**Coordinate measuring machine with automatic pallet loading**

**Who and why**
- Integrators fit it beside one customer's machining line. The customer wants finished housings measured through a break or a shift change with nobody there.
- It is a bridge-type coordinate measuring machine with a pallet station, automatic transfer and side fences.
- 60 a year. A premium product: accuracy comes before price.

**Measuring**
- Range 1200 x 1800 x 1000 mm; axis speed 300 mm/s; stylus system up to 0.6 kg.
- Accuracy in single micrometres, accepted on site to ISO 10360-2.
- The floor carries vibration from machine tools.

**Workpieces**
- Up to 250 kg with fixture and 900 mm high, with the centre of gravity within 70 mm of the pallet's middle.
- Fixtures up to 550 mm square, held by M8 screws on a 100 mm grid.
- Four loaded pallets measured without an operator.
- Pallet exchange within 60 s.
- Pallet surface no higher than 750 mm at the loading side.

**Site**
- Floor area 3.2 m wide and 5.5 m long, fences included; 4.1 m clear height.
- No more than 7.5 t without workpieces.
- Dry compressed air at 7 to 10 bar.
- The controller stands in its own cabinet and supplies 48 V and 24 V DC. No mains on the machine. All leads plug in.

**People**
- Operators load from the open front while the machine measures.
- Fences at least 1.8 m high on both sides of the pallet area.
- Pallet transport stops when a person comes near. Emergency stops at the front and the back.

## Design

**What the brief turns into**

A full pallet weighs 276 kg: 250 kg of load, 21 kg of plate and 5 kg of runners. It has to cross from a station on the floor to a table that must not feel the floor. The measuring axes need micrometres; the transport needs only to deliver the pallet within a millimetre or two. I therefore keep the two apart and let the table do the final locating.

**Bridge moves, workpiece stands**

A fixed bridge over a moving table needs a bed of about 1800 mm travel plus 1800 mm table, 3.6 m in all. The pallet area takes 1.86 m, so only 40 mm of the 5.5 m is left for covers. The bridge moves instead, over a granite table 2720 mm long and 320 mm thick. With its steps the table weighs 5.1 t, most of the machine's mass.

**Four places and one car**

Moving the whole row past the table's entrance needs seven pitches of 635 mm, 4.4 m, in a 3.2 m site. The row stands still, and a car runs behind it over three pitches, 1905 mm. It draws a pallet out backward and hands it to rails on the table.

**Bridge structure**

A granite T-guide, 160 mm wide, stands on the right. The saddle encloses it with eight air pads; the left leg floats on one more. The leg can't hold the bridge square, so the column does: it is a closed cast box with five diaphragms.

The crossbeam is a 200 mm square alumina tube with 16 mm walls. Carriage and ram, about 58 kg, bend it by FL³/48EI = 569 x 1640³ / (48 x 370,000 x 6.7e7) = 2 µm at mid-span. The same section in aluminium bends 11 µm and grows three times as much with warmth.

All 27 pads have porous carbon faces. A 100 mm pad carries π/4 x 100² x 0.17 = 1.3 kN at 12 µm. Three such pads hold the bridge's estimated 284 kg, 2.8 kN, and the preload of the two 50 mm pads beneath, 0.7 kN.

**Axis drives**

X, Y and Z share one housing, shaft and 80:15 belt stage.
- Y: 0.64 Nm x 5.33 / 8 mm = 427 N, about 400 N after losses. That gives 284 kg 1.4 m/s², so 300 mm/s takes 0.2 s.
- X: half that motor gives 200 N for 58 kg.
- Z: 0.64 Nm x 5.33 / 15.9 mm gives about 200 N through a belt behind the ram. Nothing but the scale is then fixed along the ceramic.

A 25 mm ball piston at 3.5 bar lifts π/4 x (25² - 3²) x 0.35 = 169 N, the weight of the 17 kg ram. Without air or power the motor brake holds 1.3 x 5.33 / 0.0159 = 436 N.

At the end of Y the bridge brings 12.8 J, and rated thrust over 12 mm adds 4.8 J. The shock absorber takes 18 J; at the 600 N peak thrust, about 2 J are left for its stop collar. As the bridge's mass is an estimate too, an absorber for well over 20 J must replace it before release.

**Rolling and locating the pallet**

Pallets roll on steel rollers in two rails. Polyurethane wheels in the left rail drive them, at most 564.5 mm apart. The runners are 624 mm long, so a wheel is always under one. A tyre grips with 200 N; rolling at 2 % needs 54 N.

Left on rollers, a pallet keeps 1 mm of play on each side. The last rail sections therefore sink 10 mm, and the pallet settles after 7 mm on three balls in vees. The support triangle's nearest edge is 85 mm from the middle, outside the 70 mm that the load may be off.

Four air cylinders hold the sinking sections up. Each bears 0.68 kN, a quarter of the full pallet. A load off toward one corner adds 28 % there. As the pallet leaves the bed's last roller, 100 mm short of the cylinders' middle, the front ones gain another 100/300: 0.68 x 1.61 = 1.1 kN. A 50 mm cylinder is rated for only 1.0 kN, and the pallet might not get onto the table. The bore is therefore 63 mm: π/4 x 63² x 0.6 = 1.87 kN, about 1.6 kN after spring and friction.

The granite floats on four air springs of 27 kN. They are vented while a pallet crosses, so that the table sits on their rests, level with the car. A 20 mm gap between the rails keeps the floor's vibration out.

**Stopping the car**

Car and full pallet are about 331 kg. The drive's rated 1150 N gives 3.5 m/s². At 300 mm/s they carry 15 J. If a limit switch fails, rated thrust over 11.5 mm adds 13 J, and the absorber takes 38 J in that stroke. Only a failed switch together with the 3000 N peak thrust leaves some for the solid collar, about 12 J. The amplifier must therefore be limited to less than (38 - 15) / 0.0115 = 2000 N.

**Processes at 60 a year**

- Saddle, column, leg and carriage are sand cast in A356 and milled where they mate. Volume doesn't pay for metal dies. The shapes carry 1.2° draft and 3 mm stock.
- The machine's covers are 1.5 mm sheet, laser-cut and mostly folded; the station's panels are routed polycarbonate. Only the bowed tower front and the end cap are thermoformed ABS.
- Station and track are sawn from one 80 x 80 profile. Pallets, bed plates and car plates are routed. Rails are sawn flat bar.
- Granite, ceramic, pads, scales, probe, motors, cylinders, belts and profile rails are bought.

**Cables and air**

Three cable chains serve the bridge, the carriage and the car. Leads end at three sockets on the rear skirt and one on the track. The probe lead runs down inside the hollow ram. Each gearmotor has its own amplifier on a bus, which keeps the car's chain to three leads.

**Assembly and service**

Base, air springs and granite come first. The saddle slides on from the back, then column, crossbeam and leg follow. The carriage is a C, so it goes onto the finished bridge from the front, and a back plate closes it. The machine's covers follow, then the feed's bed on the table. Track and station are aligned to that bed on levelling feet, and the fence is anchored. The top pads' screws stand in open notches for a spanner. A door in the front skirt reaches the space under the table.

**Check against the brief**

Three changes that I name are not yet in the model: stronger shock absorbers for Y, the lower limit on the car's thrust, and a right fence row that stands farther from the car, with its gaps closed.

- Range 1200 x 1800 x 1000 mm and 300 mm/s: met. With the 80 mm stylus the ball stops 80 mm above the pallet, so fixtures must raise the part or the stylus must be longer.
- Stylus system 0.6 kg: met as far as the ram goes, by its brake, which holds 436 N against 17.6 kg or 173 N, and by its drive, with 200 N for the added 6 N. The probe head's own rating isn't shown; it must be ordered for 0.6 kg.
- 250 kg, 70 mm off centre: met by calculation, and to be tested. The lift cylinder at the load's corner sees at most about 1.1 kN of the 1.6 kN that it gives.
- 900 mm height: met, 173 mm under the raised stylus.
- Fixtures: met on the 630 mm pallet, except that one of the 25 grid places has no thread, because a vee lies under it. Whether the customer's fixtures can spare that place is still to be asked.
- Four pallets unattended: met. One place must be empty for each exchange, so a fifth pallet can't join the queue; it is for loading elsewhere.
- Exchange in 60 s: to be tested. Between the farthest places the motion takes about 48 s with starts and stops, which leaves 12 s to vent and refill the air springs.
- Pallet surface: met, 665 mm.
- Floor and height: met, 2.80 x 4.99 m and 3.70 m.
- Mass: met by estimate, 6.8 t of 7.5 t; the 0.7 t in hand is over 40 % of all that isn't granite.
- Fences: not met yet. They are 2.2 m high on both sides, but on its right stop the car clears the clamp screws by 2.25 mm, and a hard push on the pane there could touch the car and hurt someone. Before release the right row must stand far enough out to pass a push test, within the 3.2 - 2.80 = 0.40 m that the site leaves, and the gaps that this widens beside the station and the guide housing must be closed. Still to be worked out are how far the 6 mm pane bends between its four clamps, whether it needs stiffening as well as distance, and what closes the gaps.
- Loading while it measures: met; the front is open, and the transport stands still meanwhile.
- Stopping for people: two scanners and two stop buttons are fitted; the fields are to be tested on site.
- Air, 48 V and 24 V, plugs: met; the machine runs on 6 bar, regulated down from at least 7, and both voltages come in through the four sockets.
- Accuracy and vibration: to be tested, once an error budget and the air springs' isolation are worked out. I estimate the bridge's first mode at only about 10 Hz, so the controller must be set to limit jerk and to wait before probing. Under full Y thrust a pad beneath the guide comes close to its limit; its smallest gap has to be calculated, and the thrust lowered if that is too little.
- Cost: not costed.

design.py (build123d, millimetres) builds the pieces and their assembly, and ends with product, the parts list, where each made piece names the folder of its shop programs. Its other words: bodies: what moves as one, the first standing still; joins: how the copies of a body hold; joints: a tree, each at 0 in the pose drawn; stops: copies that meet at the end of a range; couples: gears, screws, belts and cables; followers: pushed along until they touch; cables: drawn only; order: each copy with the way it comes from, and how far; show: about six seconds of the product at work; stands: false if it is held, hung or bolted down; mounted: what a wall, door or bench holds; slings: cloth or cord fast to two bodies; yearly: how many are made in a year; spec: the ratings, loads, sizes and flows of such a product; drives: what moves each axis; tools: tool points with their payload; tolerances: datums, sizes and fits that matter, by piece. Part 1 of 7:

FILE: design.py
"""Moving-bridge coordinate measuring machine, 1200 x 1800 x 1000, with pallet feed, shuttle car, four-place station and fence."""
import math
from collections import defaultdict, namedtuple
from contextlib import contextmanager

from build123d import *


UP, DOWN, RIGHT, LEFT, BACK, FRONT = (Vector(v) for v in ((0, 0, 1), (0, 0, -1), (1, 0, 0), (-1, 0, 0), (0, 1, 0), (0, -1, 0)))
CUT, SIDES, HOME = Mode.SUBTRACT, (-1, 1), Location()


def seat(point, out, x=None):
    """A frame on a face: z points out of the work, the way a screw's head or a pad's back does."""
    return Plane(point, x_dir=x, z_dir=out).location


def seats(out, points, x=None):
    return [seat(p, out, x) for p in points]


def within(frames, places):
    return [f * p for f in frames for p in places]


def span(pair):
    return pair[1] - pair[0]


def lifted(places, z):
    return [p * Pos(0, 0, z) for p in places]


# ------------------------------------------------------------------ standard sizes
PITCH = {3: 0.5, 4: 0.7, 5: 0.8, 6: 1, 8: 1.25, 10: 1.5, 12: 1.75, 20: 2.5}  # ISO 261, coarse
CORE = {3: 2.5, 4: 3.3, 5: 4.2, 6: 5, 8: 6.8, 10: 8.5, 12: 10.2, 20: 17.5}
CLEAR = {3: 3.4, 4: 4.5, 5: 5.5, 6: 6.6, 8: 9, 10: 11, 12: 13.5}  # ISO 273, medium
CAP_HEAD = {3: 5.5, 4: 7, 5: 8.5, 6: 10, 8: 13, 10: 16, 12: 18}  # ISO 4762
BUTTON_HEAD = {4: 7.6, 5: 9.5, 6: 10.5}  # ISO 7380
KEY = {3: 2.5, 4: 3, 5: 4, 6: 5, 8: 6, 10: 8, 12: 10}
COUNTERBORE = {5: 10, 6: 11, 8: 15}
SUNK_HEAD = 2.24  # ISO 10642: the head's diameter over the thread's
TAPPING_PILOT = 3.2  # ST4.2 in sheet
PRESS, LEAD_IN = 0.01, 0.5  # k5 in and N7 round a bearing; chamfer of a seat
WASHER_T = {4: 0.8, 5: 1, 6: 1.6}  # ISO 7089 in M4, ISO 7093 in M5 and M6
DOWEL_D, DOWEL_L, DOWEL_FLOAT = 8, 40, 1  # ISO 2338; a slot is so much longer than wide
DOWEL_POSITION = 0.04  # the zone that a reamed dowel hole lies in
SPOT_D, SPOT_DEPTH = 22, 2  # spot face under an M10 or M12 head on a casting
PIN_D, PIN_L = 3, 10  # ISO 2338
SHEET, SHELL_DRAFT, DRAFT, STOCK = 1.5, 3, 1.2, 3  # covers and formed shells; castings' draft and machining stock
EDGE_BREAK = 0.3  # on the open cut edges of covers, routed plates and pallets

Y_RANGE, X_RANGE, Z_RANGE = (-700, 1100), (-565, 635), (-540, 460)  # the measuring range
OVERRUN, LIMIT_TRIP = 10, 2  # past either end of it the limit switch trips after 2 mm, and the buffer stands at 10
Y_TRAVEL, X_TRAVEL, Z_TRAVEL = ((a - OVERRUN, b + OVERRUN) for a, b in (Y_RANGE, X_RANGE, Z_RANGE))
LIFT_STROKE, BUFFER_D, BUFFER_L = 10, 18, 15
LIMIT_RANGE, LIMIT_L = 25, 50
LIMIT_SUNK = LIMIT_RANGE - BUFFER_L - OVERRUN + LIMIT_TRIP  # its face lies in its holder, where nothing strikes it
SHOCK_STROKE, SHOCK_L = 12, 50  # carriage and ram brake within 5 mm; the bridge's 12 J go into a shock absorber
SWITCH_OUT, SWITCH_TAIL = 9, -53  # a pallet switch, which trips at 6 mm

# ------------------------------------------------------------------ granite and base
TABLE_X, TABLE_Y, TABLE_Z = (-890, 860), (130, 2850), (260, 580)
TABLE_TOP, RIB_TOP = TABLE_Z[1], 790
STEP_X, STEP_END, RIB_X = (TABLE_X[0], -695), 2430, (615, TABLE_X[1])
GUIDE_X, GUIDE_W, GUIDE_WEB, GUIDE_Y, GUIDE_Z = 750, 160, 50, (90, 2830), (870, 960)  # T section
INSERT_D, INSERT_L, INSERT_SUNK = 20, 30, 0.5
BED_POINTS = [(x, y) for y in (300, 1100, 1300, 1700) for x in (-100, 100)]
INSERT_POINTS = BED_POINTS + [(x, y) for x in (-500, 500) for y in range(300, 2701, 400)] + [(x, y) for x in (-100, 100) for y in (2100, 2500)]
SKIRT_GAP, SKIRT_Z, SKIRT_EDGE = 45, (60, 545), 578
SKIRT_LEFT, SKIRT_Y = TABLE_X[0] - SKIRT_GAP, (TABLE_Y[0] - SKIRT_GAP, TABLE_Y[1] + SKIRT_GAP)
HOUSING_X, HOUSING_Y, HOUSING_TOP, LIP, LID = (605, 985), (-60, 2930), 1080, 30, 80
BASE_TUBE, BASE_Z, UPRIGHT, BEARER_W = 80, 100, 30, 200  # base frame
BASE_X, BASE_Y = (SKIRT_LEFT + SHEET, HOUSING_X[1] - SHEET), (SKIRT_Y[0] + SHEET, SKIRT_Y[1] - SHEET)
BASE_MID, BASE_TOP = sum(BASE_X) / 2, BASE_Z + BASE_TUBE / 2
BASE_SPAN = BASE_X[1] - BASE_X[0] - 2 * BASE_TUBE
DAMPER_D, DAMPER_X, DAMPER_Y = 280, (BASE_MID - 560, BASE_MID + 560), (720, 2250)
DAMPER_SCREWS, FLOAT_GAP = seats(UP, [(x, 0, 10) for x in (-160, 160)]), 5  # the granite is drawn on the springs' rests, level with the car; it floats 2 mm higher
SIDE_SKIRT_L, WALL_L = (SKIRT_Y[1] - SKIRT_Y[0]) / 2 - 1, (HOUSING_Y[1] - HOUSING_Y[0]) / 2 - 3
SIDE_SKIRT_Y, WALL_Y = (SKIRT_Y[0], SKIRT_Y[1] - SIDE_SKIRT_L), (HOUSING_Y[0] + 2, HOUSING_Y[1] - 2 - WALL_L)
SIDE_SKIRT_POSTS, WALL_POSTS, END_SKIRT_POSTS = (150, 1250), (180, 1310), (-800, 540)
SHORT_UPRIGHT_Z, TALL_UPRIGHT_Z, TROUGH_Z = (355, 440, 525), (300, 1000), 380
DOOR_X, DOOR_Z = (-600, -400), (130, 515)
DOOR_SCREWS = seats(FRONT, [(x, SKIRT_Y[0], z) for x in (DOOR_X[0] - 12, DOOR_X[1] + 12) for z in (180, 465)])
LEDGE_SCREWS = seats(UP, [(645, y, RIB_TOP + SHEET) for y in (300, 850, 1350, 1520, 2100, 2700)], BACK)
LEDGE_FIXED, LEDGE_FLOAT = LEDGE_SCREWS[1::3], 4  # each inner wall is located by its middle screw, and the other two stand in slots
EARTH_SCREWS = seats(LEFT, [(HOUSING_X[0], y, 1025) for y in (215, 255)])  # they hold the front inner wall's earth strap
END_COVER_SCREWS = [seat((s * (HOUSING_X[1] - HOUSING_X[0]) / 2, 20, z), RIGHT * s) for s in SIDES for z in (200, 900)]
END_COVERS = [Pos(sum(HOUSING_X) / 2, HOUSING_Y[0], 0), Pos(sum(HOUSING_X) / 2, HOUSING_Y[1], 0) * Rot(0, 0, 180)]
SLIDING_SCREWS = [p for p in within(END_COVERS, END_COVER_SCREWS) if p.position.X < GUIDE_X]  # the inner walls float with the granite
FEED_PORT = seat((-284, SKIRT_Y[0], 200), FRONT)
STRIP_X, STRIP_Z, STRIP_T, BLIND_D = (622, 968), HOUSING_TOP - 3.5, 0.3, 50  # the whole travel winds to 39 on the roller's 28 mm core
BLIND_SCREWS = seats(FRONT, [(x, 0, STRIP_Z - BLIND_D / 2) for x in (-140, 140)])
SOCKETS = seats(BACK, [(x, SKIRT_Y[1], 200) for x in (420, 290, 160)], RIGHT)  # the controller's leads plug in here
SOCKET_CUT, SOCKET_SCREWS = (60, 35), seats(UP, [(x * 83 / 2, y * 32 / 2, 4) for x in SIDES for y in SIDES])  # bulkhead housing size 10 B
UNIT_SCREWS = seats(UP, [(x, 0, 4) for x in (-42, 42)])
THERMOMETERS, THERMOMETER_L = seats(BACK, [(x, TABLE_Y[1], z) for x, z in ((460, 300), (480, 500))]), 80
AIR_UNIT, DAMPER_VALVE = seats(BACK, [(x, SKIRT_Y[1], 200) for x in (0, -150)], RIGHT)
REAR_STOP_BOX = seat((0, 0, 900), FRONT, RIGHT)  # on the guide housing's rear cover

# ------------------------------------------------------------------ air pads: z from the guide's face
# Porous carbon faces without pockets: at 6 bar they carry 0.17 N/mm2 on 12 um, and 0.33 on 5 um
AIR_GAP, PAD_T, PAD_CONE, PAD_PORT_Z = 0.012, 20, 5, 10
PAD_BALL, PAD_THREAD, PAD_PITCH, PAD_WALL = 4, 12, 1, (24, 42)
PAD_BALL_Z = AIR_GAP + PAD_T - PAD_CONE + PAD_BALL * math.sqrt(2)
PAD_SCREW_Z, PAD_KEY, PAD_KEY_L = (2.5, 31), 8, 6  # its thread, from the ball's centre; a spanner turns the hexagon from the side
LARGE_PAD, MEDIUM_PAD, SMALL_PAD, TWIN_PAD, FITTING_L = 100, 80, 50, 30, 16

# ------------------------------------------------------------------ axis drive, one size on X, Y and Z
# z along the drive shaft with the pinion on +z, x along the rack, the motor toward -y
PINION_D, PINION_Z, PINION_BORE = 16, (2, 18), 8  # module 1, 16 teeth, shifted 0.1 against undercut; pinion and racks are drawn to their pitch lines
RAIL_T, RAIL_H, PINCH_D = 9, 18, 32  # a rack from its back to its pitch line, its width, and the roller behind it
DRIVE_W, DRIVE_Y, DRIVE_T, MOTOR_WALL, SLIT_Y = 74, (-126, 44), 30, 8, (18, 24)
SHAFT_D, SHAFT_END, SHAFT_FLAT, BEARING_D, BEARING_W = 12, -51, 1, 28, 8  # bearing 6001
BEARING_SEAT, BEARING_LIP = round(BEARING_D - PRESS, 2), 2
SPACER_L = DRIVE_T - BEARING_LIP - 2 * BEARING_W
SMALL_TEETH, LARGE_TEETH, DRIVE_PITCH, DRIVE_BELT_TEETH, BELT_W, BELT_Z = 15, 80, 3, 113, 9, -44.5  # HTD 3M
MOTOR_AT, MOTOR_W, MOTOR_PILOT, MOTOR_HOLES = 93.1, 60, 50, 49.5  # flange 60, holes on a 70 circle
PINCH_Y, DRIVE_FOOT_Y, HUB_SCREW_Z = PINION_D / 2 + RAIL_T + PINCH_D / 2, -42, -34.5
MOTOR_FRAME = Pos(0, -MOTOR_AT, MOTOR_WALL - DRIVE_T)
MOTOR_SCREWS = seats(DOWN, [(x * MOTOR_HOLES / 2, y * MOTOR_HOLES / 2, -MOTOR_WALL) for x in SIDES for y in SIDES])
DRIVE_FACE_SCREWS = seats(DOWN, [(x, DRIVE_FOOT_Y, 7 - DRIVE_T) for x in (-22, 22)])
DRIVE_SIDE_SCREWS = seats(RIGHT, [(DRIVE_W / 2, y, -13) for y in (-32, -55)])
SPRING_H, SPRING_SEAT = 2.2, seat((26, DRIVE_Y[1], -DRIVE_T / 2), BACK)  # DIN 2093 C16, pressed from 3.6: 150 N on the arm hold the rack in mesh with 280 N
STATOR_L, BRAKE_L, ENCODER_L = {"Y": 85, "X": 60, "Z": 85}, 30, 25
STOP_L, STOP_T, STOP_H = 124, 20, 45  # end stop: the rack lies on its face x = 0, y along the travel
STOP_SCREWS = seats(UP, [(x, 0, STOP_H) for x in (-20, -90)])
STOP_RAIL_SCREW, STOP_BUFFER, STOP_SWITCH, STOP_SHOCK = seat((RAIL_T, 0, RAIL_H / 2), RIGHT), (-104, 33), (-76, 33), (-48, 33)
ANCHOR_X, ANCHOR_T, TAKE_UP, PULL_H = (-68, 12), 8, 3, 3.1  # DIN 2093 A12.5, pressed from 4: their 660 N keep a rack taut under full thrust, and let it grow
ANCHOR_SCREWS = seats(FRONT, [(x, -STOP_T / 2 - ANCHOR_T, RAIL_H / 2) for x in (-33, -58)])
RACK_PULL = seat((RAIL_T / 2, -STOP_T / 2 - ANCHOR_T, RAIL_H / 2), FRONT)
SCALE_W, SCALE_T, HEAD_GAP, GLASS_W, GLASS_T = 8, 2, 0.8, 6, 1.4  # a scale floats in its holder's dovetail, fixed at its middle only
SCALE_L = {"Y": span(Y_RANGE) + 80, "X": span(X_RANGE) + 80, "Z": span(Z_RANGE) + 70}
HEAD_SCREWS = seats(UP, [(x, 0, PAD_WALL[1]) for x in (-14, 14)])
MANIFOLD_SCREWS = seats(UP, [(x, 0, 20) for x in (-58, 58)])
OUTLETS = [(9 * k - 49.5, 0, 26) for k in range(12)]
BOARD_SIZE, BOARD_T, BOARD_LIFT = (100, 60), 1.6, 8
BOARD_PLUGS = [(x, y) for y in (-19, 19) for x in (-26, 0, 26)]  # trunk, probe, limit, limit, head, head
BOARD_HOLES = seats(UP, [(x, y, 0) for x in (-45, 45) for y in (-25, 25)])

# ------------------------------------------------------------------ bridge: y from the crossbeam's centre
BRIDGE = Pos(0, 1250, 0)
BEAM_X, BEAM_Z, BEAM = (-850, 790), 2280, 200
SADDLE_Y, SADDLE_FOOT, PAD_Y = (-405, 420), GUIDE_Z[0] - PAD_WALL[0], (-350, 365)  # full thrust presses one end down and lifts the other with 800 N
SADDLE_X = tuple(GUIDE_X + s * (GUIDE_W / 2 + PAD_WALL[1]) for s in SIDES)
DECK_Z, CHEEK_X = tuple(GUIDE_Z[1] + z for z in PAD_WALL), SADDLE_X[1] - 9
DECK_UNDER = DECK_Z[0] + 2  # as cast; the drive's seat and the read head's boss lie at DECK_Z[0]
DECK_TOP = 1032  # so thick a deck doesn't twist, and the top pads, not the small ones beneath, take the bridge's pitch
NOTCH_W, NOTCH_PAST, HEAD_SINK_D = 80, 25, 9  # the top pads' screws stand at DECK_Z[1] in notches, open to a spanner, and the read head's in counterbores
INWARD = dict(zip(PAD_Y, (BACK, FRONT)))
TOP_PAD_X = 725
TOP_PADS = [seat((TOP_PAD_X, y, GUIDE_Z[1]), UP, INWARD[y]) for y in PAD_Y]
NOTCHES = [((TOP_PAD_X - NOTCH_W / 2, TOP_PAD_X + NOTCH_W / 2), sorted((y - s * NOTCH_PAST, end + s * NOTCH_PAST))) for y, end, s in zip(PAD_Y, SADDLE_Y, SIDES)]
SIDE_PADS = [seat((GUIDE_X + s * GUIDE_W / 2, y, sum(GUIDE_Z) / 2), RIGHT * s, INWARD[y]) for s in SIDES for y in PAD_Y]
UNDER_X, KEEPER_W = 803, 60
UNDER_PADS = [seat((UNDER_X, y, GUIDE_Z[0]), DOWN, INWARD[y]) for y in PAD_Y]
KEEPERS = [Pos(UNDER_X, y, GUIDE_Z[0]) for y in PAD_Y]
KEEPER_SCREWS = seats(DOWN, [(CHEEK_X - UNDER_X, y, -PAD_WALL[1]) for y in (-18, 18)])
HOSE_HOLES = seats(UP, [(x, 70, DECK_TOP) for x in (665, 725, 835)])
Y_DRIVE = seat((CHEEK_X + DRIVE_FOOT_Y, -228, DECK_Z[0]), DOWN, FRONT)
BAY_X, BAY_Y = 745, (Y_DRIVE.position.Y - 43, Y_DRIVE.position.Y + 43)  # the deck is cut away for the drive
Y_RAIL_X = CHEEK_X + DRIVE_FOOT_Y - PINION_D / 2 - RAIL_T
STOP_GAP = BUFFER_L + STOP_T / 2
Y_STOPS = [Pos(Y_RAIL_X, BRIDGE.position.Y + y + travel + s * STOP_GAP, GUIDE_Z[1]) for y, travel, s in zip(SADDLE_Y, Y_TRAVEL, SIDES)]
Y_RAIL_L = span([stop.position.Y for stop in Y_STOPS])
Y_HEAD, Y_MANIFOLD = seat((786, 150, GUIDE_Z[1]), UP, BACK), seat((735, 0, DECK_TOP), UP, RIGHT)
COLUMN_Y, COLUMN_Z, COLUMN_KNEE, COLUMN_RIBS = (-105, 265), (850, 2395), (1090, 1330), (1060, 1330, 1600, 1870, 2140)
CAST_WALL, CAST_FLOOR, COLUMN_MID = 10, 16, sum(COLUMN_Y) / 2
COLUMN_SEAT_TOP = DECK_TOP + 8  # its foot is faced up to here
WINDOW_D, ACCESS_D = 70, {"screw": 22, "dowel": 13}  # in the column's outer wall: the cores' necks, and the ways of key and punch
COLUMN_WINDOWS = ([(COLUMN_MID + s * 65, z) for z in (1012, *((a + b) / 2 for a, b in zip(COLUMN_RIBS, COLUMN_RIBS[1:]))) for s in SIDES]
                  + [(COLUMN_MID + 100, BEAM_Z + s * 50) for s in SIDES])
COVER_Y, COVER_Z, COVER_RIGHT, COVER_EDGE = (-130, 290), (HOUSING_TOP + 3.5, 2465), 943, (641, 747)
COLUMN_RIM, TRAY_Z, TRAY_Y = COVER_RIGHT - SHEET, (2045, 2077), (-127, 245)
COLUMN_FOOT_SCREWS = seats(RIGHT, [(SADDLE_X[1] + CAST_FLOOR, COLUMN_MID + y, z) for y in (-130, 0, 130) for z in (890, 965)])
BEAM_BOLTS = [(y, BEAM_Z + z) for y in (-60, 60) for z in (-60, 60)]
COLUMN_HEAD_SCREWS = seats(RIGHT, [(BEAM_X[1] + CAST_FLOOR, y, z) for y, z in BEAM_BOLTS])
COLUMN_FOOT_DOWELS = seats(RIGHT, [(SADDLE_X[1] + CAST_FLOOR, COLUMN_MID + y, 925) for y in (-110, 110)], BACK)
COLUMN_HEAD_DOWELS = seats(RIGHT, [(BEAM_X[1] + CAST_FLOOR, y, BEAM_Z) for y in (-70, 70)], BACK)
COLUMN_COVER_SCREWS = seats(RIGHT, [(COVER_RIGHT, COLUMN_MID + y, z) for y in (-120, 120) for z in (COLUMN_RIBS[1], COLUMN_RIBS[4])])
LINER_GAP, LINER_Y = 180, (-106, 287)
LINER_POSTS = seats(LEFT, [(BEAM_X[1], y, z) for y in (-50, 220) for z in (1420, 1950)])
BRIDGE_BOARD = seat((BEAM_X[1], 40, 1730), LEFT, UP)
STRIP_BRACKETS = [Pos(GUIDE_X, COLUMN_MID, DECK_TOP) * Rot(0, 0, a) * Pos(0, -190, 0) for a in (0, 180)]
STRIP_BRACKET_H = STRIP_Z - DECK_TOP - SHEET
STRIP_BRACKET_SCREWS, STRIP_BRACKET_PORT = seats(UP, [(x, 22, SHEET) for x in (-80, 80)]), seat((-60, 0, (STRIP_BRACKET_H + SHEET) / 2), FRONT)
LEG_BACK, LEG_RIB, LEG_Z, LEG_RIBS = -874, -775, (835, COLUMN_Z[1]), (930, 1200, 1480, 1760, 2030)
LEG_FRONT, LEG_REAR, FOOT = -100, (30, 200), (sum(STEP_X) / 2, -35, RIB_TOP)
FOOT_PAD = seat(FOOT, UP, BACK)
LEG_SEAT = LEG_BACK + SPOT_DEPTH
FOOT_SCREWS = seats(LEFT, [(LEG_SEAT, FOOT[1] + y, 870) for y in (-25, 25)])
LEG_SCREWS = seats(LEFT, [(LEG_SEAT, y, z) for y, z in BEAM_BOLTS])
LEG_DOWELS = seats(LEFT, [(LEG_BACK, y, BEAM_Z) for y in (-70, 70)], BACK)
SHIN_Z, SHIN_OUT, SHIN_IN, SHIN_FRONT, SHIN_REAR = (800, TRAY_Z[0] - 2), (-890, -935), (-725, -700), (-120, COVER_Y[0]), (50, COVER_Y[1])  # leg cover: foot, top
SHIN_SEAM = (0, 100)  # how far the liner reaches round, front and rear
SLEEVE_L, CAP_POST, CAP_T, CAP_BOW = 100, 40, 3, 15
CAP_POSTS = seats(LEFT, [(LEG_BACK, sum(COVER_Y) / 2, z) for z in (2130, 2375)])
CAP_RIM = LEG_BACK - CAP_POST - SHEET
CAP_FRONT, CAP_FLANGE = seat((CAP_RIM, COVER_Y[0], 0), FRONT.rotate(Axis.Z, -SHELL_DRAFT), UP), 18
CAP_SCREWS = [CAP_FRONT * Pos(2095 + 112 * k, 10, 0) for k in range(4)]
TRAY_SCREWS = [seat((x - s * SHEET, y, TRAY_Z[0] + 25), LEFT * s) for x, s in zip(BEAM_X, SIDES) for y in (-60, 100)]
TRAY_PORT = Pos(-750, 190, TRAY_Z[0] + SHEET)
END_FRAME_SCREWS = seats(LEFT, [(BEAM_X[1] - SHEET, 215, z) for z in (2190, 2350)])
BELLOWS_Y, BELLOWS_Z, BELLOWS_RIM = (-128, 240), (TRAY_Z[1] + 2, 2462), 21
PLEAT, PLEATS = 24, 30  # a bellows opens to 1300 and closes to 66; at the buffers 70 are left on the left, and 74 on the right

# ------------------------------------------------------------------ carriage: x from the ram, y and z from the crossbeam's centre
CARRIAGE_X = -100
CARRIAGE = BRIDGE * Pos(CARRIAGE_X, 0, BEAM_Z)
FRAME_W, FRAME_TOP, EAR_W, X_PAD_X, X_PAD_Y, X_PAD_Z = 280, 257, 170, 95, -20, 55
FRAME_IN, FRAME_OUT = (BEAM / 2 + z for z in PAD_WALL)
FRAME_MID = (FRAME_IN + FRAME_OUT) / 2
X_FRAME_PADS = ([seat((s * X_PAD_X, X_PAD_Y, BEAM / 2), UP, FRONT) for s in SIDES] + [seat((s * X_PAD_X, -BEAM / 2, 0), FRONT, DOWN) for s in SIDES]
                + [seat((0, X_PAD_Y, -BEAM / 2), DOWN, BACK)])
X_BACK_PADS = [seat((s * X_PAD_X, BEAM / 2, X_PAD_Z), BACK, DOWN) for s in SIDES] + [seat((0, BEAM / 2, -X_PAD_Z), BACK, RIGHT)]
BACK_PLATE_SCREWS = seats(BACK, [(x, FRAME_OUT, s * FRAME_MID) for x in (-115, -65, 65, 115) for s in SIDES])
X_DRIVE, X_NOTCH = seat((0, FRAME_MID + DRIVE_FOOT_Y, FRAME_IN), DOWN, RIGHT), 45
X_RAIL_Y = FRAME_MID + DRIVE_FOOT_Y - PINION_D / 2 - RAIL_T
X_BUMP = round(FRAME_W / 2 - (FRAME_IN + X_RAIL_Y + STOP_BUFFER[0] - BUFFER_D / 2) * math.tan(math.radians(DRAFT)), 1)  # the buffers meet a drafted face
X_STOPS = [Pos(CARRIAGE_X + travel + s * (X_BUMP + STOP_GAP), X_RAIL_Y, BEAM_Z + BEAM / 2) * Rot(0, 0, 90) for travel, s in zip(X_TRAVEL, SIDES)]
X_RAIL_L = span([stop.position.X for stop in X_STOPS])
X_HEAD, X_MANIFOLD = seat((0, BEAM / 2, 0), BACK, RIGHT), seat((0, FRAME_OUT, -100), BACK, RIGHT)
RAM, RAM_BORE, RAM_Z = 70, 54, (1520 - BEAM_Z, 3100 - BEAM_Z)
RAM_Y, BLOCK_T, BLOCK_Z = -FRAME_IN - PAD_WALL[1] - RAM / 2, 40, (-100, 235)
BLOCK_IN, BLOCK_OUT = (RAM / 2 + z for z in PAD_WALL)
BLOCK_MID = (BLOCK_IN + BLOCK_OUT) / 2
Z_BLOCKS = [Pos(0, RAM_Y, z) for z in BLOCK_Z]
TWIN_X = 19  # two pads side by side on the front face keep the ram from turning
RAM_PADS = [(LEFT * RAM / 2, LEFT), *[(Vector(s * TWIN_X, -RAM / 2, 0), FRONT) for s in SIDES], (RIGHT * RAM / 2, RIGHT), (BACK * RAM / 2, BACK)]
BLOCK_PADS = [seat(at, way, DOWN) for at, way in RAM_PADS[:-1]]
Z_REAR_PADS = within(Z_BLOCKS, [seat(BACK * RAM / 2, BACK, DOWN)])
BLOCK_SCREWS = seats(BACK, [(s * BLOCK_MID, BLOCK_OUT, z) for s in SIDES for z in (-8, 8)])
BLOCK_BUFFER, BLOCK_SWITCH = seats(UP, [(x, -BLOCK_MID, BLOCK_T / 2) for x in (28, 0)])
Z_SCALE_X, Z_SCALE_AT = -30, 105
Z_TEETH, Z_PITCH, Z_BELT_W, Z_SPAN, Z_BELT_AT = 20, 5, 15, 1175, 11  # HTD 5M: a belt behind the ram moves it by its cap, so nothing is fixed along the ceramic
DRIVE_FOOT, DRIVE_SEAT = (DRIVE_T, 56, 10), ((-50, -4), (-76, 4))  # a block under the Z drive, and the carriage's milled seat for it
Z_DRIVE = seat((-12, -80, FRAME_OUT + DRIVE_FOOT[2] + DRIVE_W / 2), RIGHT, UP)
Z_IDLER, IDLER_THROW, IDLER_JOURNAL, POST_T = Z_DRIVE * Pos(Z_SPAN, 0, 0), 1.5, 16, 20  # turning the eccentric stud tensions the belt to 250 N
IDLER_STUD = Z_IDLER * Pos(0, IDLER_THROW, 0)
Z_BELT_X = Z_DRIVE.position.X + Z_BELT_AT
TONGUE_W, TONGUE_Y, BELT_CLAMP_T = 30, round(Z_DRIVE.position.Y - RAM_Y - Z_TEETH * Z_PITCH / (2 * math.pi) - Z_PITCH / 4, 1), 12
Z_HEAD, Z_MANIFOLD = seat((Z_SCALE_X, RAM_Y + RAM / 2, 65), BACK, UP), seat((-110, -FRAME_OUT, 80), FRONT, UP)
CARRIAGE_BOARD = seat((100, -FRAME_OUT, 80), FRONT, UP)
MAST_SIZE, MAST_X, MAST_FOOT, MAST_HEAD_T, MAST_PORT = (40, 60), 35, 152, 15, 20
MAST_Y, RAM_CAP_T = MAST_SIZE[1] / 2 - FRAME_IN, 25
MAST_TOP = RAM_Z[1] + RAM_CAP_T + Z_TRAVEL[1] + BUFFER_L
HEAD_TOP, POST_TOP, HANGER_T = MAST_TOP + MAST_HEAD_T, Z_IDLER.position.Z + 23, 8
POST_SCREWS = seats(UP, [(Z_DRIVE.position.X - POST_T / 2, IDLER_STUD.position.Y + y, POST_TOP) for y in (-17, 17)])
BELT_CLAMP_SCREWS = seats(BACK, [(Z_BELT_X + x, TONGUE_Y + BELT_CLAMP_T, RAM_CAP_T / 2) for x in (-11, 11)])
MAST_SCREWS = seats(BACK, [(MAST_X, MAST_SIZE[1] - FRAME_IN, z) for z in (175, 235)])
MAST_HEAD_SCREWS = seats(UP, [(MAST_X, MAST_Y + s * MAST_PORT, HEAD_TOP) for s in SIDES])
HEAD_BUFFER, HEAD_SWITCH = seats(DOWN, [(x, RAM_Y - 50, MAST_TOP) for x in (25, -25)])
TUBE_D, TUBE_BORE, TUBE_L, TUBE_IN, ROD_D = 30, 25, 1080, 12, 3  # counterbalance: 25 bore at 3.5 bar lifts 170 N
PISTON_PLAY = 0.008  # on the diameter: the bore is honed and gauged, and a ball is picked to suit it
ROD_BUSH, BALL_SEAT_H = (6, 6), 3  # the rod is a wire that hangs 80 above the cap's highest place: 0.4 mm off line it presses on its bush with 3 N
HANGER_POSTS, HANGER_TOP = seats(UP, [(x, RAM_Y, HEAD_TOP) for x in (-24, 24)]), HEAD_TOP + CAP_POST + HANGER_T
PISTON_Z = RAM_Z[1] + Z_TRAVEL[0] - 25
ROD_L = HANGER_TOP + 10 - PISTON_Z
RAM_BOLTS = [(x * 28, y * 28) for x in SIDES for y in SIDES]
RAM_CAP_SCREWS = seats(UP, [(x, y, RAM_CAP_T - 6) for x, y in RAM_BOLTS])
ADAPTER_T, SPIGOT_D, PROBE_W, PROBE_L, LEAD_Y = 17, 48, 78, 93, 21
ADAPTER_SCREWS = seats(DOWN, [(x, y, 6 - ADAPTER_T) for x, y in RAM_BOLTS])
CLOCK_PINS, PIN_OUT = [Pos(x, 0, 0) for x in (-31, 31)], 5  # two pins square the adapter to the ram, and a third the head to the adapter
GROOVE_Z, GROOVE_DEPTH, CONE_LIFT, CONE_L = 7.7, 3, 0.3, 12  # two cone points bear on the upper flank of the spigot's groove, and draw the head up
CONE_SCREWS = [seat((0, s * (SPIGOT_D / 2 - GROOVE_DEPTH + CONE_LIFT + 0.75 + CONE_L), GROOVE_Z + CONE_LIFT - ADAPTER_T), BACK * s) for s in SIDES]
TOWER_Z, SHOULDER_Z, CHIN_Z = (-210, 1420), 310, -70
TOWER_HALF, TOWER_FRONT, TOWER_BOW, TOWER_REAR, TOWER_RIM = (147, 124), (-350, -285), 600, 170, -132  # at the chin, at the top
SHOULDER_HALF, CHEEK_FRONT, CHIN_Y, CHEEK_CHIN_Y = 169, -325, -215, -160
SHELL_T, SHELL_R, PANEL_POST = 3, 10, 115
PANEL_Y, SIDE_FOOT = FRAME_OUT + PANEL_POST + SHEET, TRAY_Z[1] + 4 - BEAM_Z
PANEL_POSTS = seats(BACK, [(x, FRAME_OUT, z) for x in (-122, 122) for z in (-60, 100)])
SIDE_SCREWS = [seat((s * SHOULDER_HALF, PANEL_Y - 13, z), RIGHT * s) for s in SIDES for z in (-150, 260)]
SHOULDER_SCREWS = [seat((s * (SHOULDER_HALF - 13), y, SHOULDER_Z + SHEET), UP) for s in SIDES for y in (-90, 130)]
LID_SLEEVES = seats(UP, [(x, MAST_Y + 48, TOWER_Z[1] - SHEET) for x in (-40, 40)])
TOP_FACE = Plane((0, TOWER_RIM, TOWER_Z[1]), x_dir=RIGHT, z_dir=UP.rotate(Axis.X, SHELL_DRAFT))
CHIN_FACE = Plane((0, CHIN_Y, TOWER_Z[0]), x_dir=RIGHT, z_dir=(0, TOWER_Z[0] - CHIN_Z, TOWER_FRONT[0] - CHIN_Y))
SHELL_SLEEVES = [TOP_FACE.location * Pos(x, -45, -SHELL_T) for x in (-55, 55)]
CHIN_SCREWS = [CHIN_FACE.location * Pos(x, 35, 0) for x in (-85, 85)]
CHIN_PLATE_SCREWS = seats(FRONT, [(x, -FRAME_OUT - SHEET, -130) for x in (-110, 110)])
BOX_HALF, BOX_Z = 120, (560, 640)
REGULATOR, GAUGE = seats(LEFT, [(-BOX_HALF, 215, z) for z in (550, 500)])

# ------------------------------------------------------------------ pallets and feed: x from the feed's centre line
PALLET, PALLET_T, PALLET_Z, GRID = 630, 20, 645, 100
TRACK_X, FEED_ROLLER, ROLLER_AT = (290, 315), 22, 618  # the rails' inner and outer faces
TRACK_MID, RAIL_TOP, RUNNER_W, RUNNER_PLAY = sum(TRACK_X) / 2, 640, 30, 1
RUNNER_H, RUNNER_X = PALLET_Z - ROLLER_AT - FEED_ROLLER / 2, TRACK_X[0] - RUNNER_PLAY - RUNNER_W / 2
RUNNERS = [Pos(s * RUNNER_X, 0, 0) * Rot(0, 0, 90 - 90 * s) for s in SIDES]
RUNNER_SCREWS = seats(DOWN, [(-7, y, 7 - RUNNER_H) for y in (-250, 0, 250)])
SEAT_POINTS, SEAT_D, SEAT_H, SEAT_BALL, VEE_D, VEE_T, VEE_DEPTH = [(-170, -160), (170, -160), (0, 200)], 80, 40, 20, 30, 14, 9
SEAT_SCREWS = [Rot(0, 0, a) * Pos(28, 0, SEAT_H - 7) for a in (90, 210, 330)]
# Three seats carry a load whose centre lies within 80 of the pallet's; a switch in each sees that its vee is down
SEAT_SWITCH, SEAT_SWITCH_D, SEAT_SWITCH_L = Pos(0, -28, SEAT_H + 2), 6.5, 24
SEAT_LEAD = seat((0, -SEAT_D / 2, SEAT_SWITCH.position.Z - SEAT_SWITCH_L - 8), FRONT)
LEAD_WAY = (-60, 14, 6)  # a groove takes their leads under the lift's rear tie: x, width, depth
PALLET_KEY = seat((248, -267, 0), DOWN)  # the wrong way round its head stands on a place's motor bracket, and the pallet doesn't lie down
BED_T, BED_Y, BED_HALF, MEASURE_Y = 15, (-130, 1179, 1880), (316, 389), 1500
BED_TOP = TABLE_TOP + BED_T
BED_SCREWS = seats(UP, [(x, y, BED_TOP) for x, y in BED_POINTS])
FEED_TEETH, FEED_PITCH, FEED_SPAN, FEED_DROP, FEED_SHAFT, FEED_BELT_L = 14, 5, 564.5, 150, 8, 1200  # HTD 5M
BED_ROLLERS, BED_RAIL_BOLTS = [-80 + k * FEED_SPAN / 7 for k in range(16)], (-40, 360, 760, 1080)
BED_DRIVEN = BED_ROLLERS[::7]
BED_MID, GUARD_OUT, GUARD_BOLTS = (BED_Y[0] + BED_Y[1] - 1) / 2, 350, (-600, -204, 204, 600)
LIFT_Y, LIFT_FOOT, LIFT_ROLLERS, LIFT_DRIVEN = (1185, 1880), 606, range(1230, 1791, 80), 1310
TIE_W, TIE_H = 25, 20
LIFT_TIES = [Pos(0, y, LIFT_FOOT + TIE_H / 2) for y in (1200, 1865)]  # they take the rails' tilt off the cylinders' rods
TIE_SCREWS = [seat((s * TRACK_X[1], 0, 0), RIGHT * s) for s in SIDES]
CYLINDER_X, CYLINDER_Y, CYLINDER_W, CYLINDER_Z = 353, (1230, 1830), 70, (586, 617)
LUG_W, LUG_Z = 40, (629, 641)
ROD_CROWN, SHOULDER_D, LUG_PLAY = 0.3, 10, 0.5  # a lug rocks on its rod's crown under a shoulder screw, so the rails may lean by a whole stroke and not jam
CYLINDERS = [Pos(s * CYLINDER_X, y, 0) * Rot(0, 0, 90 - 90 * s) for s in SIDES for y in CYLINDER_Y]
CYLINDER_SCREWS = seats(DOWN, [(s * 25, s * 25, TABLE_TOP) for s in SIDES])
LUG_SCREWS = seats(UP, [(TRACK_MID - CYLINDER_X, y, LUG_Z[1]) for y in (-12, 12)])
END_GAP = 1  # the vees draw the pallet in from 2 mm
END_BLOCK_T, END_BLOCK_H, STOP_PAD = 26, 74, (34, 8, 18)
END_BLOCK = Pos(-110, MEASURE_Y + PALLET / 2 + END_GAP + STOP_PAD[1] + END_BLOCK_T / 2, BED_TOP)
SLOW_SWITCH = seat((TRACK_X[0] + SWITCH_OUT + 0.5, 1750, RAIL_TOP - 7), LEFT)  # sees the runner 60 before the end, and slows the feed to 40 mm/s
END_BLOCK_SCREWS = seats(UP, [(x, 0, END_BLOCK_H - 27) for x in (-15, 15)])
CONDUIT_D, CONDUIT_X, CONDUIT_Y = 20, -404, (-60, 1170)
CLIPS = [Pos(CONDUIT_X, y, TABLE_TOP) for y in (200, 650, 1100)]
CLIP_SCREW = seat((-20, 0, 2), UP)
TENSIONER_D, TENSIONER_AT, TENSIONER_THROW, TENSIONER_L = 22, (40, 15), 3, 30  # before and under a long belt's second pulley; it takes up 0.4 to 1.7 mm
FEED_BEARING, FLANGE_T, FEED_FIT = 16, 1.1, 0.009  # bearing F688, and k5 in it
WHEEL_COLLAR, COLLAR_L, SLIP = 16, 8, 0.02  # a wheel slips on its shaft, and a set screw in its collar bears on the flat
WHEEL_HUB, NIP = 12, 0.8  # a tyre stands this far above the rollers, so the pallet's weight presses it with 330 N; it sets less than 0.1
FEED_SEAT = round(FEED_BEARING - PRESS, 2)
PULLEY_AT, PULLEY_TRACKS, WHEEL_Z = TRACK_X[1] - TRACK_X[0] + FLANGE_T, (12, 23), (-14, -2)  # z outward from the rail's inner face
WALL_T, GEARMOTOR_PILOT = 15, 32
GEARMOTOR_SCREWS = [Rot(0, 0, a) * Pos(24, 0, WALL_T) for a in range(45, 360, 90)]
BED_MOTOR = seat((WALL_T / 2 - TRACK_MID, BED_DRIVEN[0], ROLLER_AT - FEED_DROP), LEFT, UP)
HANGER_SCREWS = seats(UP, [(-TRACK_MID, BED_DRIVEN[0] + y, BED_TOP - 7) for y in (-25, 25)])
APRON_HALF, APRON_FLANGE = 356, 24
APRON_SCREWS = seats(FRONT, [(s * (APRON_HALF + 13), SKIRT_Y[0] - SHEET, z) for s in SIDES for z in (170, 500)])
APRON_PORT = seat((-APRON_HALF, -20, 545), LEFT)
VALVE = seat((-200, SKIRT_Y[0], 330), FRONT, RIGHT)
ROLLER_MOTOR_Z, ROLLER_MOTOR_HOLES = 39, (-15, 15)  # the motor's face behind its wheel's end

# ------------------------------------------------------------------ station, track and car
PROFILE, SLOT_AT, PROFILE_CORE = 80, 20, 11  # 80 x 80 with 8 mm slots
PLACE_PITCH, PLACE_Y = 635, -1527
PLACE_X = [-1154 + k * PLACE_PITCH for k in range(4)]
STAND_LEG_X, STAND_LEG_Y, STAND_Z, LONG_BAR_Z, CROSS_BAR_Z = 565, 300, (65, 415), (105, 360), 240
STANDS = [Pos(x, -1502, 0) for x in (-855, 372)]
STAND_LEGS = [Pos(x * STAND_LEG_X, y * STAND_LEG_Y, 0) for x in SIDES for y in SIDES]
PANEL_BOLTS, PANEL_T, PANEL_Z = (-296, 0, 296), 4, (72, 405)
JOIST_X = [s.position.X + k * STAND_LEG_X for s in STANDS for k in SIDES]
PURLIN_Y, ROW_X = (-1745, -1315), (PLACE_X[0] - TRACK_X[1], PLACE_X[-1] + TRACK_X[1])
ROW_MID, PURLIN_TOP = sum(ROW_X) / 2, STAND_Z[1] + 2 * PROFILE
PLACE_RAIL_Y, PLACE_ROLLERS, SIDE_PANEL_BOLTS = (-1900, -1212), range(-1810, -1259, 110), (-1888, -1425)
FASCIA_Y, FASCIA_Z, LEDGE_BOLT_Y = (-1910, -1846), (417, 625), -1880
STOP_TIE = Pos(0, -1860, RAIL_TOP - 1 - TIE_H / 2)  # ends a place, under its ledge
CATCH_X, CATCH_W, CATCH_Y, CATCH_H, BOLT_D, BOLT_NOSE, BOLT_IN, BOLT_STROKE = -45, 50, (-115, 20), 40, 10, 16, 6, 10
CATCH = Pos(CATCH_X, PURLIN_Y[0] - PLACE_Y, PURLIN_TOP)  # x and y from a parked pallet's centre
CATCH_SCREWS, BOLT_AT = seats(UP, [(x, 0, CATCH_H) for x in (-15, 15)]), Pos(0, -62, 0)
CATCH_SWITCH = Pos(-14, -93, PALLET_Z - PURLIN_TOP - SWITCH_OUT - 3)  # under the pallet's front edge
BOLT_SET_SCREW = BOLT_AT * seat((BOLT_NOSE / 2 + 9.98, 0, CATCH_H / 2), RIGHT)
FASCIA_SCREWS = seats(FRONT, [(x, FASCIA_Y[0] - PANEL_T, 608) for x in (-270, 270)])
BUTTONS = seats(FRONT, [(x, FASCIA_Y[0] - PANEL_T, 570) for x in (-23, 23)])
STOP_BOX = seat((-230, FASCIA_Y[0] - PANEL_T, 465), FRONT, RIGHT)
STOP_BOX_SCREWS = seats(DOWN, [(x, 0, -PANEL_T) for x in (-45, 45)])
BRACKET_X, BRACKET_T = ROLLER_MOTOR_Z - WHEEL_Z[0] - TRACK_X[0] - 12, 3
BRACKET_SCREWS = seats(UP, [(BRACKET_X + x, PURLIN_Y[1], PURLIN_TOP + BRACKET_T) for x in (20, 45)])
BEAM_Y, TRACK_LENGTH, TRACK_AT, TRACK_Z = (-1100, -560), 2540, ROW_MID, 210
TRACK_TOP, TRACK_LEGS, TRACK_TIES, ANCHORS_X = TRACK_Z + PROFILE / 2, (-1235, 0, 1235), (-1140, 1140), (-1050, 1050)
WAY_L, WAY_HOLES, WAY_H, WAY_BLOCK_H, CAR_BLOCK_X = 2380, range(-1170, 1171, 60), 17.5, 30, 170  # size 20 profile rail; every third hole is screwed
# Past either end place a limit switch trips, the bumper meets a shock absorber, and a collar stops the car short of the stroke's end and of the fence
WAY_TRIP, WAY_GAP, WAY_BRAKING = 1, 1.5, 11.5
WAY_STOP_D, WAY_STOP_PITCH, WAY_STOP_L, WAY_STOP_THREAD, WAY_STOP_STROKE = 20, 1.5, 79, (-3, -71), 12.5
WAY_STOP_ROD, WAY_STOP_CAP, WAY_STOP_OUT, STOP_COLLAR_FLATS, STOP_COLLAR_L = 6.3, (15, 7), 22.5, 27, 24
OVERTRAVEL = WAY_GAP + WAY_BRAKING
END_ROOM = PROFILE / 2 + STOP_COLLAR_L + OVERTRAVEL  # from a tie's middle to the bumper, with the car at an end place
BUMPER_L, BUMPER_T, BUMPER_Y = span(TRACK_TIES) - 2 * END_ROOM - (PLACE_X[-1] - PLACE_X[0]), 20, -635
WAY_ENDS = [Pos(TRACK_AT + x, BUMPER_Y, TRACK_TOP) * Rot(0, 0, a) for x, a in zip(TRACK_TIES, (0, 180))]  # on top of the ties, x toward the car
WAY_STOP_AT, TRACK_TIE_THREAD = sum(BEAM_Y) / 2 - BUMPER_Y, 23  # along a tie; the threads in its ends stop short of the absorber's

STOP_COLLAR = seat((PROFILE / 2, 0, -PROFILE / 2), RIGHT, UP)
WAY_STOP = STOP_COLLAR * Pos(0, 0, STOP_COLLAR_L + WAY_BRAKING - WAY_STOP_OUT)
HOLDER_X, HOLDER_W, HOLDER_H = (-10, 30), 40, 20
HOLDER_SCREWS, WAY_SWITCH = seats(UP, [(0, y, HOLDER_H) for y in (-12, 12)]), seat((END_ROOM - WAY_TRIP - LIMIT_RANGE, 0, 12), RIGHT)
CAR_Z = TRACK_TOP + WAY_BLOCK_H
BUMPER_SCREWS = seats(UP, [(x, BUMPER_Y, CAR_Z + WALL_T) for x in (-90, 90)])
CAR_BLOCKS = [Pos(s * CAR_BLOCK_X, y, TRACK_TOP) for y in BEAM_Y for s in SIDES]
CAR_BLOCK_SCREWS = seats(UP, [(x, y, WAY_BLOCK_H + WALL_T) for x in (-18, 18) for y in (-16, 16)])
MODULE, PINION_TEETH, RACK_TEETH, RACK_Z, RACK_BOLTS = 2, 20, 320, (232, 252), range(-900, 901, 360)
PITCH_LINE_Y, PINION_X = BEAM_Y[0] + PROFILE / 2 + 22, 0
RACK_AT = PINION_X + round(ROW_MID / (math.pi * MODULE)) * math.pi * MODULE  # a whole number of teeth, in the middle of the travel
CAR_MOTOR = seat((PINION_X, PITCH_LINE_Y + MODULE * PINION_TEETH / 2, CAR_Z + WALL_T), DOWN, RIGHT)
CAR_MOTOR_SCREWS = [Rot(0, 0, a) * Pos(35, 0, WALL_T) for a in range(45, 360, 90)]
CAR_Y, CAR_WALL_Y, CAR_RAIL_Y, CAR_PALLET_Y = (-1150, -400), (-1150, -270), (-1195, -150), -690
CAR_ROLLERS, CAR_RAIL_BOLTS, CAR_GUARD_BOLTS = [-1130 + k * FEED_SPAN / 5 for k in range(9)], (-1074, -738, -402), (-962, -626, -290)
CAR_DRIVEN = CAR_ROLLERS[5::-5]
CAR_WALL_SCREWS = [seat((s * TRACK_MID, y, CAR_Z), DOWN) for s in SIDES for y in (-1000, -750, -450)]
CAR_TIE, CAR_TIE_Y = 30, (CAR_PALLET_Y + CATCH.position.Y, -300)
CAR_TIE_SCREWS = [seat((s * (TRACK_MID + WALL_T / 2), y, PURLIN_TOP - CAR_TIE / 2), RIGHT * s) for s in SIDES for y in CAR_TIE_Y]
FEED_MOTOR = seat((WALL_T / 2 - TRACK_MID, CAR_DRIVEN[0], ROLLER_AT - FEED_DROP), LEFT, UP)
STATION_SOCKET = seat((700, BEAM_Y[1] + PROFILE / 2, TRACK_Z), BACK, RIGHT)
JUNCTION, JUNCTION_SCREWS = (220, 70, 60), seats(UP, [(x, 0, 4) for x in (-120, 120)])
GLANDS = seats(BACK, [(17 * k - 76.5, JUNCTION[1] / 2, z) for z in (18, 40) for k in range(10)])
# Safety scanners: one looks forward under the station, the other at the track and the way in beside the machine
SCANNER_X, SCANNER_SCREWS = -148, seats(UP, [(x, 0, 4) for x in (-62, 62)])
SCANNERS = [STANDS[1] * seat((SCANNER_X, PROFILE / 2 - STAND_LEG_Y, LONG_BAR_Z[0]), BACK, RIGHT), seat((-1150, BEAM_Y[1] + PROFILE / 2, TRACK_Z), BACK, RIGHT)]

# ------------------------------------------------------------------ cable chains
# at: the middle of the moving end, x toward the bend; section and bend radius; fixed: the lower end's x, at mid travel; wall, screws: where the bracket is screwed on, y and z
Chain = namedtuple("Chain", "at w h r fixed travel wall screws")
LINK_L, LINK_T, CHAIN_WALL, CHAIN_TAB, CHAIN_BRACKET_T = 36, 8, 3, 30, 3
TROUGH_FLOOR, TROUGH_END, CAR_TROUGH_FLOOR = TROUGH_Z - 45, 20, 10
CAR_TROUGH_X, CAR_TROUGH_Y = (-1215, -100), (-722, BEAM_Y[1] - PROFILE / 2)
CAR_TROUGH_SCREWS = seats(FRONT, [(x, CAR_TROUGH_Y[1] - SHEET, TRACK_Z) for x in (-1180, -660, -140)])


def chain(end, floor, toward, w, h, r, travel, wall, screw_z):
    at = seat((end.X, end.Y, floor + SHEET + h / 2 + 2 * r), UP, toward)
    return Chain(at, w, h, r, sum(travel) / 2 * sum(toward), span(travel), (wall - end).dot(Plane(at).y_dir), screw_z - at.position.Z)


CHAINS = {"Y": chain(BRIDGE.position + Vector(911.5, 310), TROUGH_FLOOR, FRONT, 69, 35, 200, Y_TRAVEL, RIGHT * SADDLE_X[1], 865),
          "X": chain(CARRIAGE.position + Vector(108, 187), TRAY_Z[0], LEFT, 50, 20, 48, X_TRAVEL, CARRIAGE.position + BACK * FRAME_OUT, BEAM_Z - 136),
          "Car": chain(Vector(40, -690), CAR_TROUGH_FLOOR, LEFT, 50, 20, 50, (PLACE_X[0], PLACE_X[-1]), BACK * (BUMPER_Y - BUMPER_T / 2), TRACK_Z)}


def bend_at(c):
    return (c.travel / 2 + c.fixed) / 2 + LINK_L + 10


def link_screws(c):
    return seats(UP, [(LINK_L / 2, y, c.h / 2 + LINK_T + CHAIN_BRACKET_T) for y in (-12, 12)])


def tab_screws(c):
    return seats(UP, [(c.fixed - CHAIN_TAB / 2, s * (c.w / 2 - 7), CHAIN_WALL - c.h / 2 - 2 * c.r) for s in SIDES])


def wall_screws(c):
    out = FRONT * math.copysign(1, c.wall)
    return seats(out, [Vector(x, c.wall, c.screws) + out * CHAIN_BRACKET_T for x in (9, LINK_L - 9)])


def seen_from(frame, c, places):
    return within([frame.inverse() * c.at], places)


# ------------------------------------------------------------------ fence
POST, POST_H, POST_WALL, FOOT_T = 50, 2200, 5, 8
FENCE_X, FENCE_Y = (-1550, 1110), (-1925, -845, -55)
PANE_T, PANE_Z, PANE_GAP, CLAMP_Z, CLAMP_H = 6, (108, 2182), 10, (305, 1982), 100
CLAMP_SCREWS = seats(LEFT, [(-6, -12, z) for z in (-30, 30)])  # a clamp's origin: the post's left face, at its edge
CLAMP_PIN = seat((-6, 26, 0), LEFT)
FOOT_REACH, GUSSET_H, GUSSET_T = 95, 85, 3


# ================================================================== features
def block(xs, ys, zs, mode=Mode.ADD):
    with Locations((sum(xs) / 2, sum(ys) / 2, sum(zs) / 2)):
        Box(*(abs(b - a) for a, b in (xs, ys, zs)), mode=mode)


def about(width, middle=0):
    return middle - width / 2, middle + width / 2


def disc(d, z0, z1, mode=Mode.ADD):
    with Locations((0, 0, (z0 + z1) / 2)):
        Cylinder(d / 2, abs(z1 - z0), mode=mode)


def bore(places, d, z0, z1, mode=CUT):
    with Locations(*places):
        disc(d, z0, z1, mode)


def clear(places, m, depth):
    bore(places, CLEAR[m], 1, -depth)


def slotted(places, width, play, depth):
    """Along each place's x, longer than wide by play."""
    with BuildSketch(*map(Plane, places)) as outline:
        SlotCenterToCenter(play, width)
    extrude(outline.sketch, amount=-depth, mode=CUT)


def counterbore(places, m, depth):
    clear(places, m, depth)
    bore(places, COUNTERBORE[m], 0, m + 3)


def countersink(places, m):
    with Locations(*places):
        Cone(m / 2, SUNK_HEAD * m / 2, (SUNK_HEAD - 1) * m / 2, align=(Align.CENTER, Align.CENTER, Align.MAX), mode=CUT)


def tap(places, m, start, depth):
    """A blind tapped hole in a face that lies start under the seat; the core hole runs three pitches on."""
    bore(places, m, 1 - start, -start - depth)
    bore(places, CORE[m], -start, -start - depth - 3 * PITCH[m])


def lead_in(places, d):
    with Locations(*places):
        Cone(d / 2, d / 2 + LEAD_IN, LEAD_IN, align=(Align.CENTER, Align.CENTER, Align.MAX), mode=CUT)


def hexagon(flats, z0, z1, mode=Mode.ADD):
    with BuildSketch(Plane.XY.offset(z0)) as outline:
        RegularPolygon(flats / 2, 6, major_radius=False)
    extrude(outline.sketch, amount=z1 - z0, mode=mode)


def prism(plane, points, length, mode=Mode.ADD, radius=0, taper=0):
    """A polygon on the plane, its corners rounded, extruded along the plane's normal."""
    with BuildSketch(plane) as outline:
        Polygon(*points, align=None)
        if radius:
            fillet(outline.vertices(), radius)
    return extrude(outline.sketch, amount=abs(length), dir=plane.z_dir * math.copysign(1, length), mode=mode, taper=taper)


def corners(us, vs):
    return [(us[0], vs[0]), (us[1], vs[0]), (us[1], vs[1]), (us[0], vs[1])]


def turned(points, mode=Mode.ADD):
    """A section of (radius, z) revolved about z."""
    with BuildSketch(Plane.XZ) as section:
        Polygon(*points, align=None)
    revolve(section.sketch, Axis.Z, mode=mode)


def at_x(x, points):
    return [Vector(x, y, z) for y, z in points]


def at_y(y, points):
    return [Vector(x, y, z) for x, z in points]


def at_z(z, points):
    return [Vector(x, y, z) for x, y in points]


def folded(t, inward, *panels):
    """Sheet metal from the sharp outlines of its panels. Where two share an edge they are bent, with one thickness as the
    inside radius. The metal lies on the side of the first panel that inward points to."""
    panels = [[Vector(p) for p in panel] for panel in panels]
    edges = lambda ps: list(zip(ps, ps[1:] + ps[:1]))
    normal = lambda ps: sum((a.cross(b) for a, b in edges(ps)), Vector()).normalized()
    if normal(panels[0]).dot(inward) < 0:
        panels[0].reverse()
    back, bends = defaultdict(float), []
    for j in range(1, len(panels)):
        on_line = lambda a, b, p: (p - a).cross((b - a).normalized()).length < 1e-4
        laps = lambda a, b, c, d: (c - a).dot(b - a) * (d - a).dot(b - a) < 0 or min((c - a).dot(b - a), (d - a).dot(b - a)) < (b - a).length ** 2 and (c + d - a * 2).dot(b - a) > 0
        shared = lambda: next((i, m, n, (b - a).dot(d - c)) for i in range(j) for m, (a, b) in enumerate(edges(panels[i]))
                              for n, (c, d) in enumerate(edges(panels[j])) if on_line(a, b, c) and on_line(a, b, d) and laps(a, b, c, d))
        if shared()[3] > 0:
            panels[j].reverse()
        i, m, n, _ = shared()
        a, b = edges(panels[i])[m]
        angle = -normal(panels[i]).get_signed_angle(normal(panels[j]), b - a)
        back[i, m] = back[j, n] = (2 * t if angle > 0 else t) * math.tan(math.radians(abs(angle)) / 2)
        bends.append((i, m, j, n, angle))
    flats = []
    for i, ps in enumerate(panels):
        lines = [(a + normal(ps).cross((b - a).normalized()) * back[i, m], (b - a).normalized()) for m, (a, b) in enumerate(edges(ps))]
        flats.append([p + u * ((q - p).cross(v).dot(normal(ps)) / u.cross(v).dot(normal(ps))) for (p, u), (q, v) in zip(lines[-1:] + lines, lines)])
        extrude(Face(Wire.make_polygon(flats[i])), amount=t, dir=normal(ps))
    for i, m, j, n, angle in bends:
        (a, b), up = edges(flats[i])[m], normal(panels[i])
        along = (b - a).normalized()
        ends = sorted((p - a).dot(along) for p in (a, b, *edges(flats[j])[n]))
        p, q = a + along * ends[1], a + along * ends[2]
        axis = Axis(p + up * (2 * t if angle > 0 else -t), along * -math.copysign(1, angle))
        revolve(Face(Wire.make_polygon([p, q, q + up * t, p + up * t])), axis, abs(angle))


def break_edges(sheet, size, shortest=25):
    """Chamfers a sheet's cut edges on both sides; size 0 leaves them as the laser cuts them."""
    if size:
        bend_lines = sheet.faces().filter_by(GeomType.PLANE, reverse=True).edges()
        chamfer([e for e in sheet.edges().filter_by(GeomType.LINE) if e.length > shortest and e not in bend_lines], size)


def break_rim(plate, *sides):
    """Chamfers the outline and the windows of a plate's faces on these sides."""
    rims = [wire for side in sides for wire in plate.faces().sort_by(Axis((0, 0, 0), side))[-1].wires()]
    chamfer([e for wire in rims if len(wire.edges()) > 1 for e in wire.edges()], EDGE_BREAK)


def between(pair, zs, z):
    """The size at height z of something that runs straight from pair[0] to pair[1] over zs."""
    return pair[0] + (pair[1] - pair[0]) * (z - zs[0]) / (zs[1] - zs[0])


def leaning(xs, zs, out):
    """The plane of a side wall that leans from xs[0] to xs[1] over zs; its x runs along the machine's y."""
    return Plane((xs[0], 0, zs[0]), x_dir=BACK * out, z_dir=Vector(zs[1] - zs[0], 0, xs[0] - xs[1]) * out)


LEG_SLEEVES = [seat((between(SHIN_OUT, SHIN_Z, z), y, z), leaning(SHIN_OUT, SHIN_Z, -1).z_dir) * Pos(0, 0, -SHEET) for y, z in ((-30, 1050), (-40, 1900), (120, 1900))]
SHIN_SCREWS = [seat((between(SHIN_IN, SHIN_Z, z) - seam - 16, between(ys, SHIN_Z, z), z), Vector(0, SHIN_Z[1] - SHIN_Z[0], ys[0] - ys[1]) * s)
               for ys, s, seam in zip((SHIN_FRONT, SHIN_REAR), SIDES, SHIN_SEAM) for z in (900, 1950)]


# ================================================================== standard parts
def make_cap_screw(m, length):
    with BuildPart() as screw:
        r, head = m / 2, CAP_HEAD[m] / 2
        turned([(0, -length), (r - 0.5, -length), (r, 0.5 - length), (r, 0), (head, 0), (head, 0.9 * m), (head - 0.1 * m, m), (0, m)])
        hexagon(KEY[m], 0.45 * m, m, CUT)
    return screw.part


def make_button_screw(m, length):
    with BuildPart() as screw:
        r, head = m / 2, BUTTON_HEAD[m] / 2
        turned([(0, -length), (r - 0.5, -length), (r, 0.5 - length), (r, 0), (head, 0), (head, 0.1 * m), (0.8 * head, 0.35 * m), (0.45 * head, 0.55 * m), (0, 0.55 * m)])
        hexagon(KEY[m - 1], 0.15 * m, m, CUT)
    return screw.part


def make_sunk_screw(m, length):
    with BuildPart() as screw:
        r, head = m / 2, SUNK_HEAD * m / 2
        turned([(0, -length), (r - 0.5, -length), (r, 0.5 - length), (r, r - head), (head, 0), (0, 0)])
        hexagon(KEY[m] - 1, -0.45 * m, 0, CUT)
    return screw.part


def make_set_screw(m, length):
    with BuildPart() as screw:
        disc(m, -length, 0)
        hexagon(m / 2, -length / 2, 0, CUT)
    return screw.part


def make_tapping_screw(d, length):
    with BuildPart() as screw:
        turned([(0, -length), (0.4, -length), (d / 2, 3.4 - length), (d / 2, 0), (4, 0), (4, 2), (2.6, 3.4), (0, 3.4)])
        block(about(4), about(0.9), (1.6, 4), CUT)
        block(about(0.9), about(4), (1.6, 4), CUT)
    return screw.part


def make_dowel(d, length):
    with BuildPart() as dowel:
        r, lead = d / 2, d / 10
        turned([(0, 0), (r - lead, 0), (r, lead), (r, length - lead), (r - lead, length), (0, length)])
    return dowel.part


def make_diamond_pin():
    """Its tip is relieved along x, so it takes up the error in a pair of holes' pitch."""
    with BuildPart() as pin:
        add(make_dowel(DOWEL_D, DOWEL_L))
        r = DOWEL_D / 2
        for s in SIDES:
            prism(Plane.XY, [(s * 1, -r), (s * (r - 1), 0), (s * 1, r), (s * DOWEL_D, r), (s * DOWEL_D, -r)][::-s], DOWEL_L - CAST_FLOOR, CUT)
    return pin.part


def make_cone_screw():
    with BuildPart() as screw:
        turned([(0, -CONE_L), (0.75, -CONE_L), (3, 2.25 - CONE_L), (3, 0), (0, 0)])
        hexagon(3, -4, 0, CUT)
    return screw.part
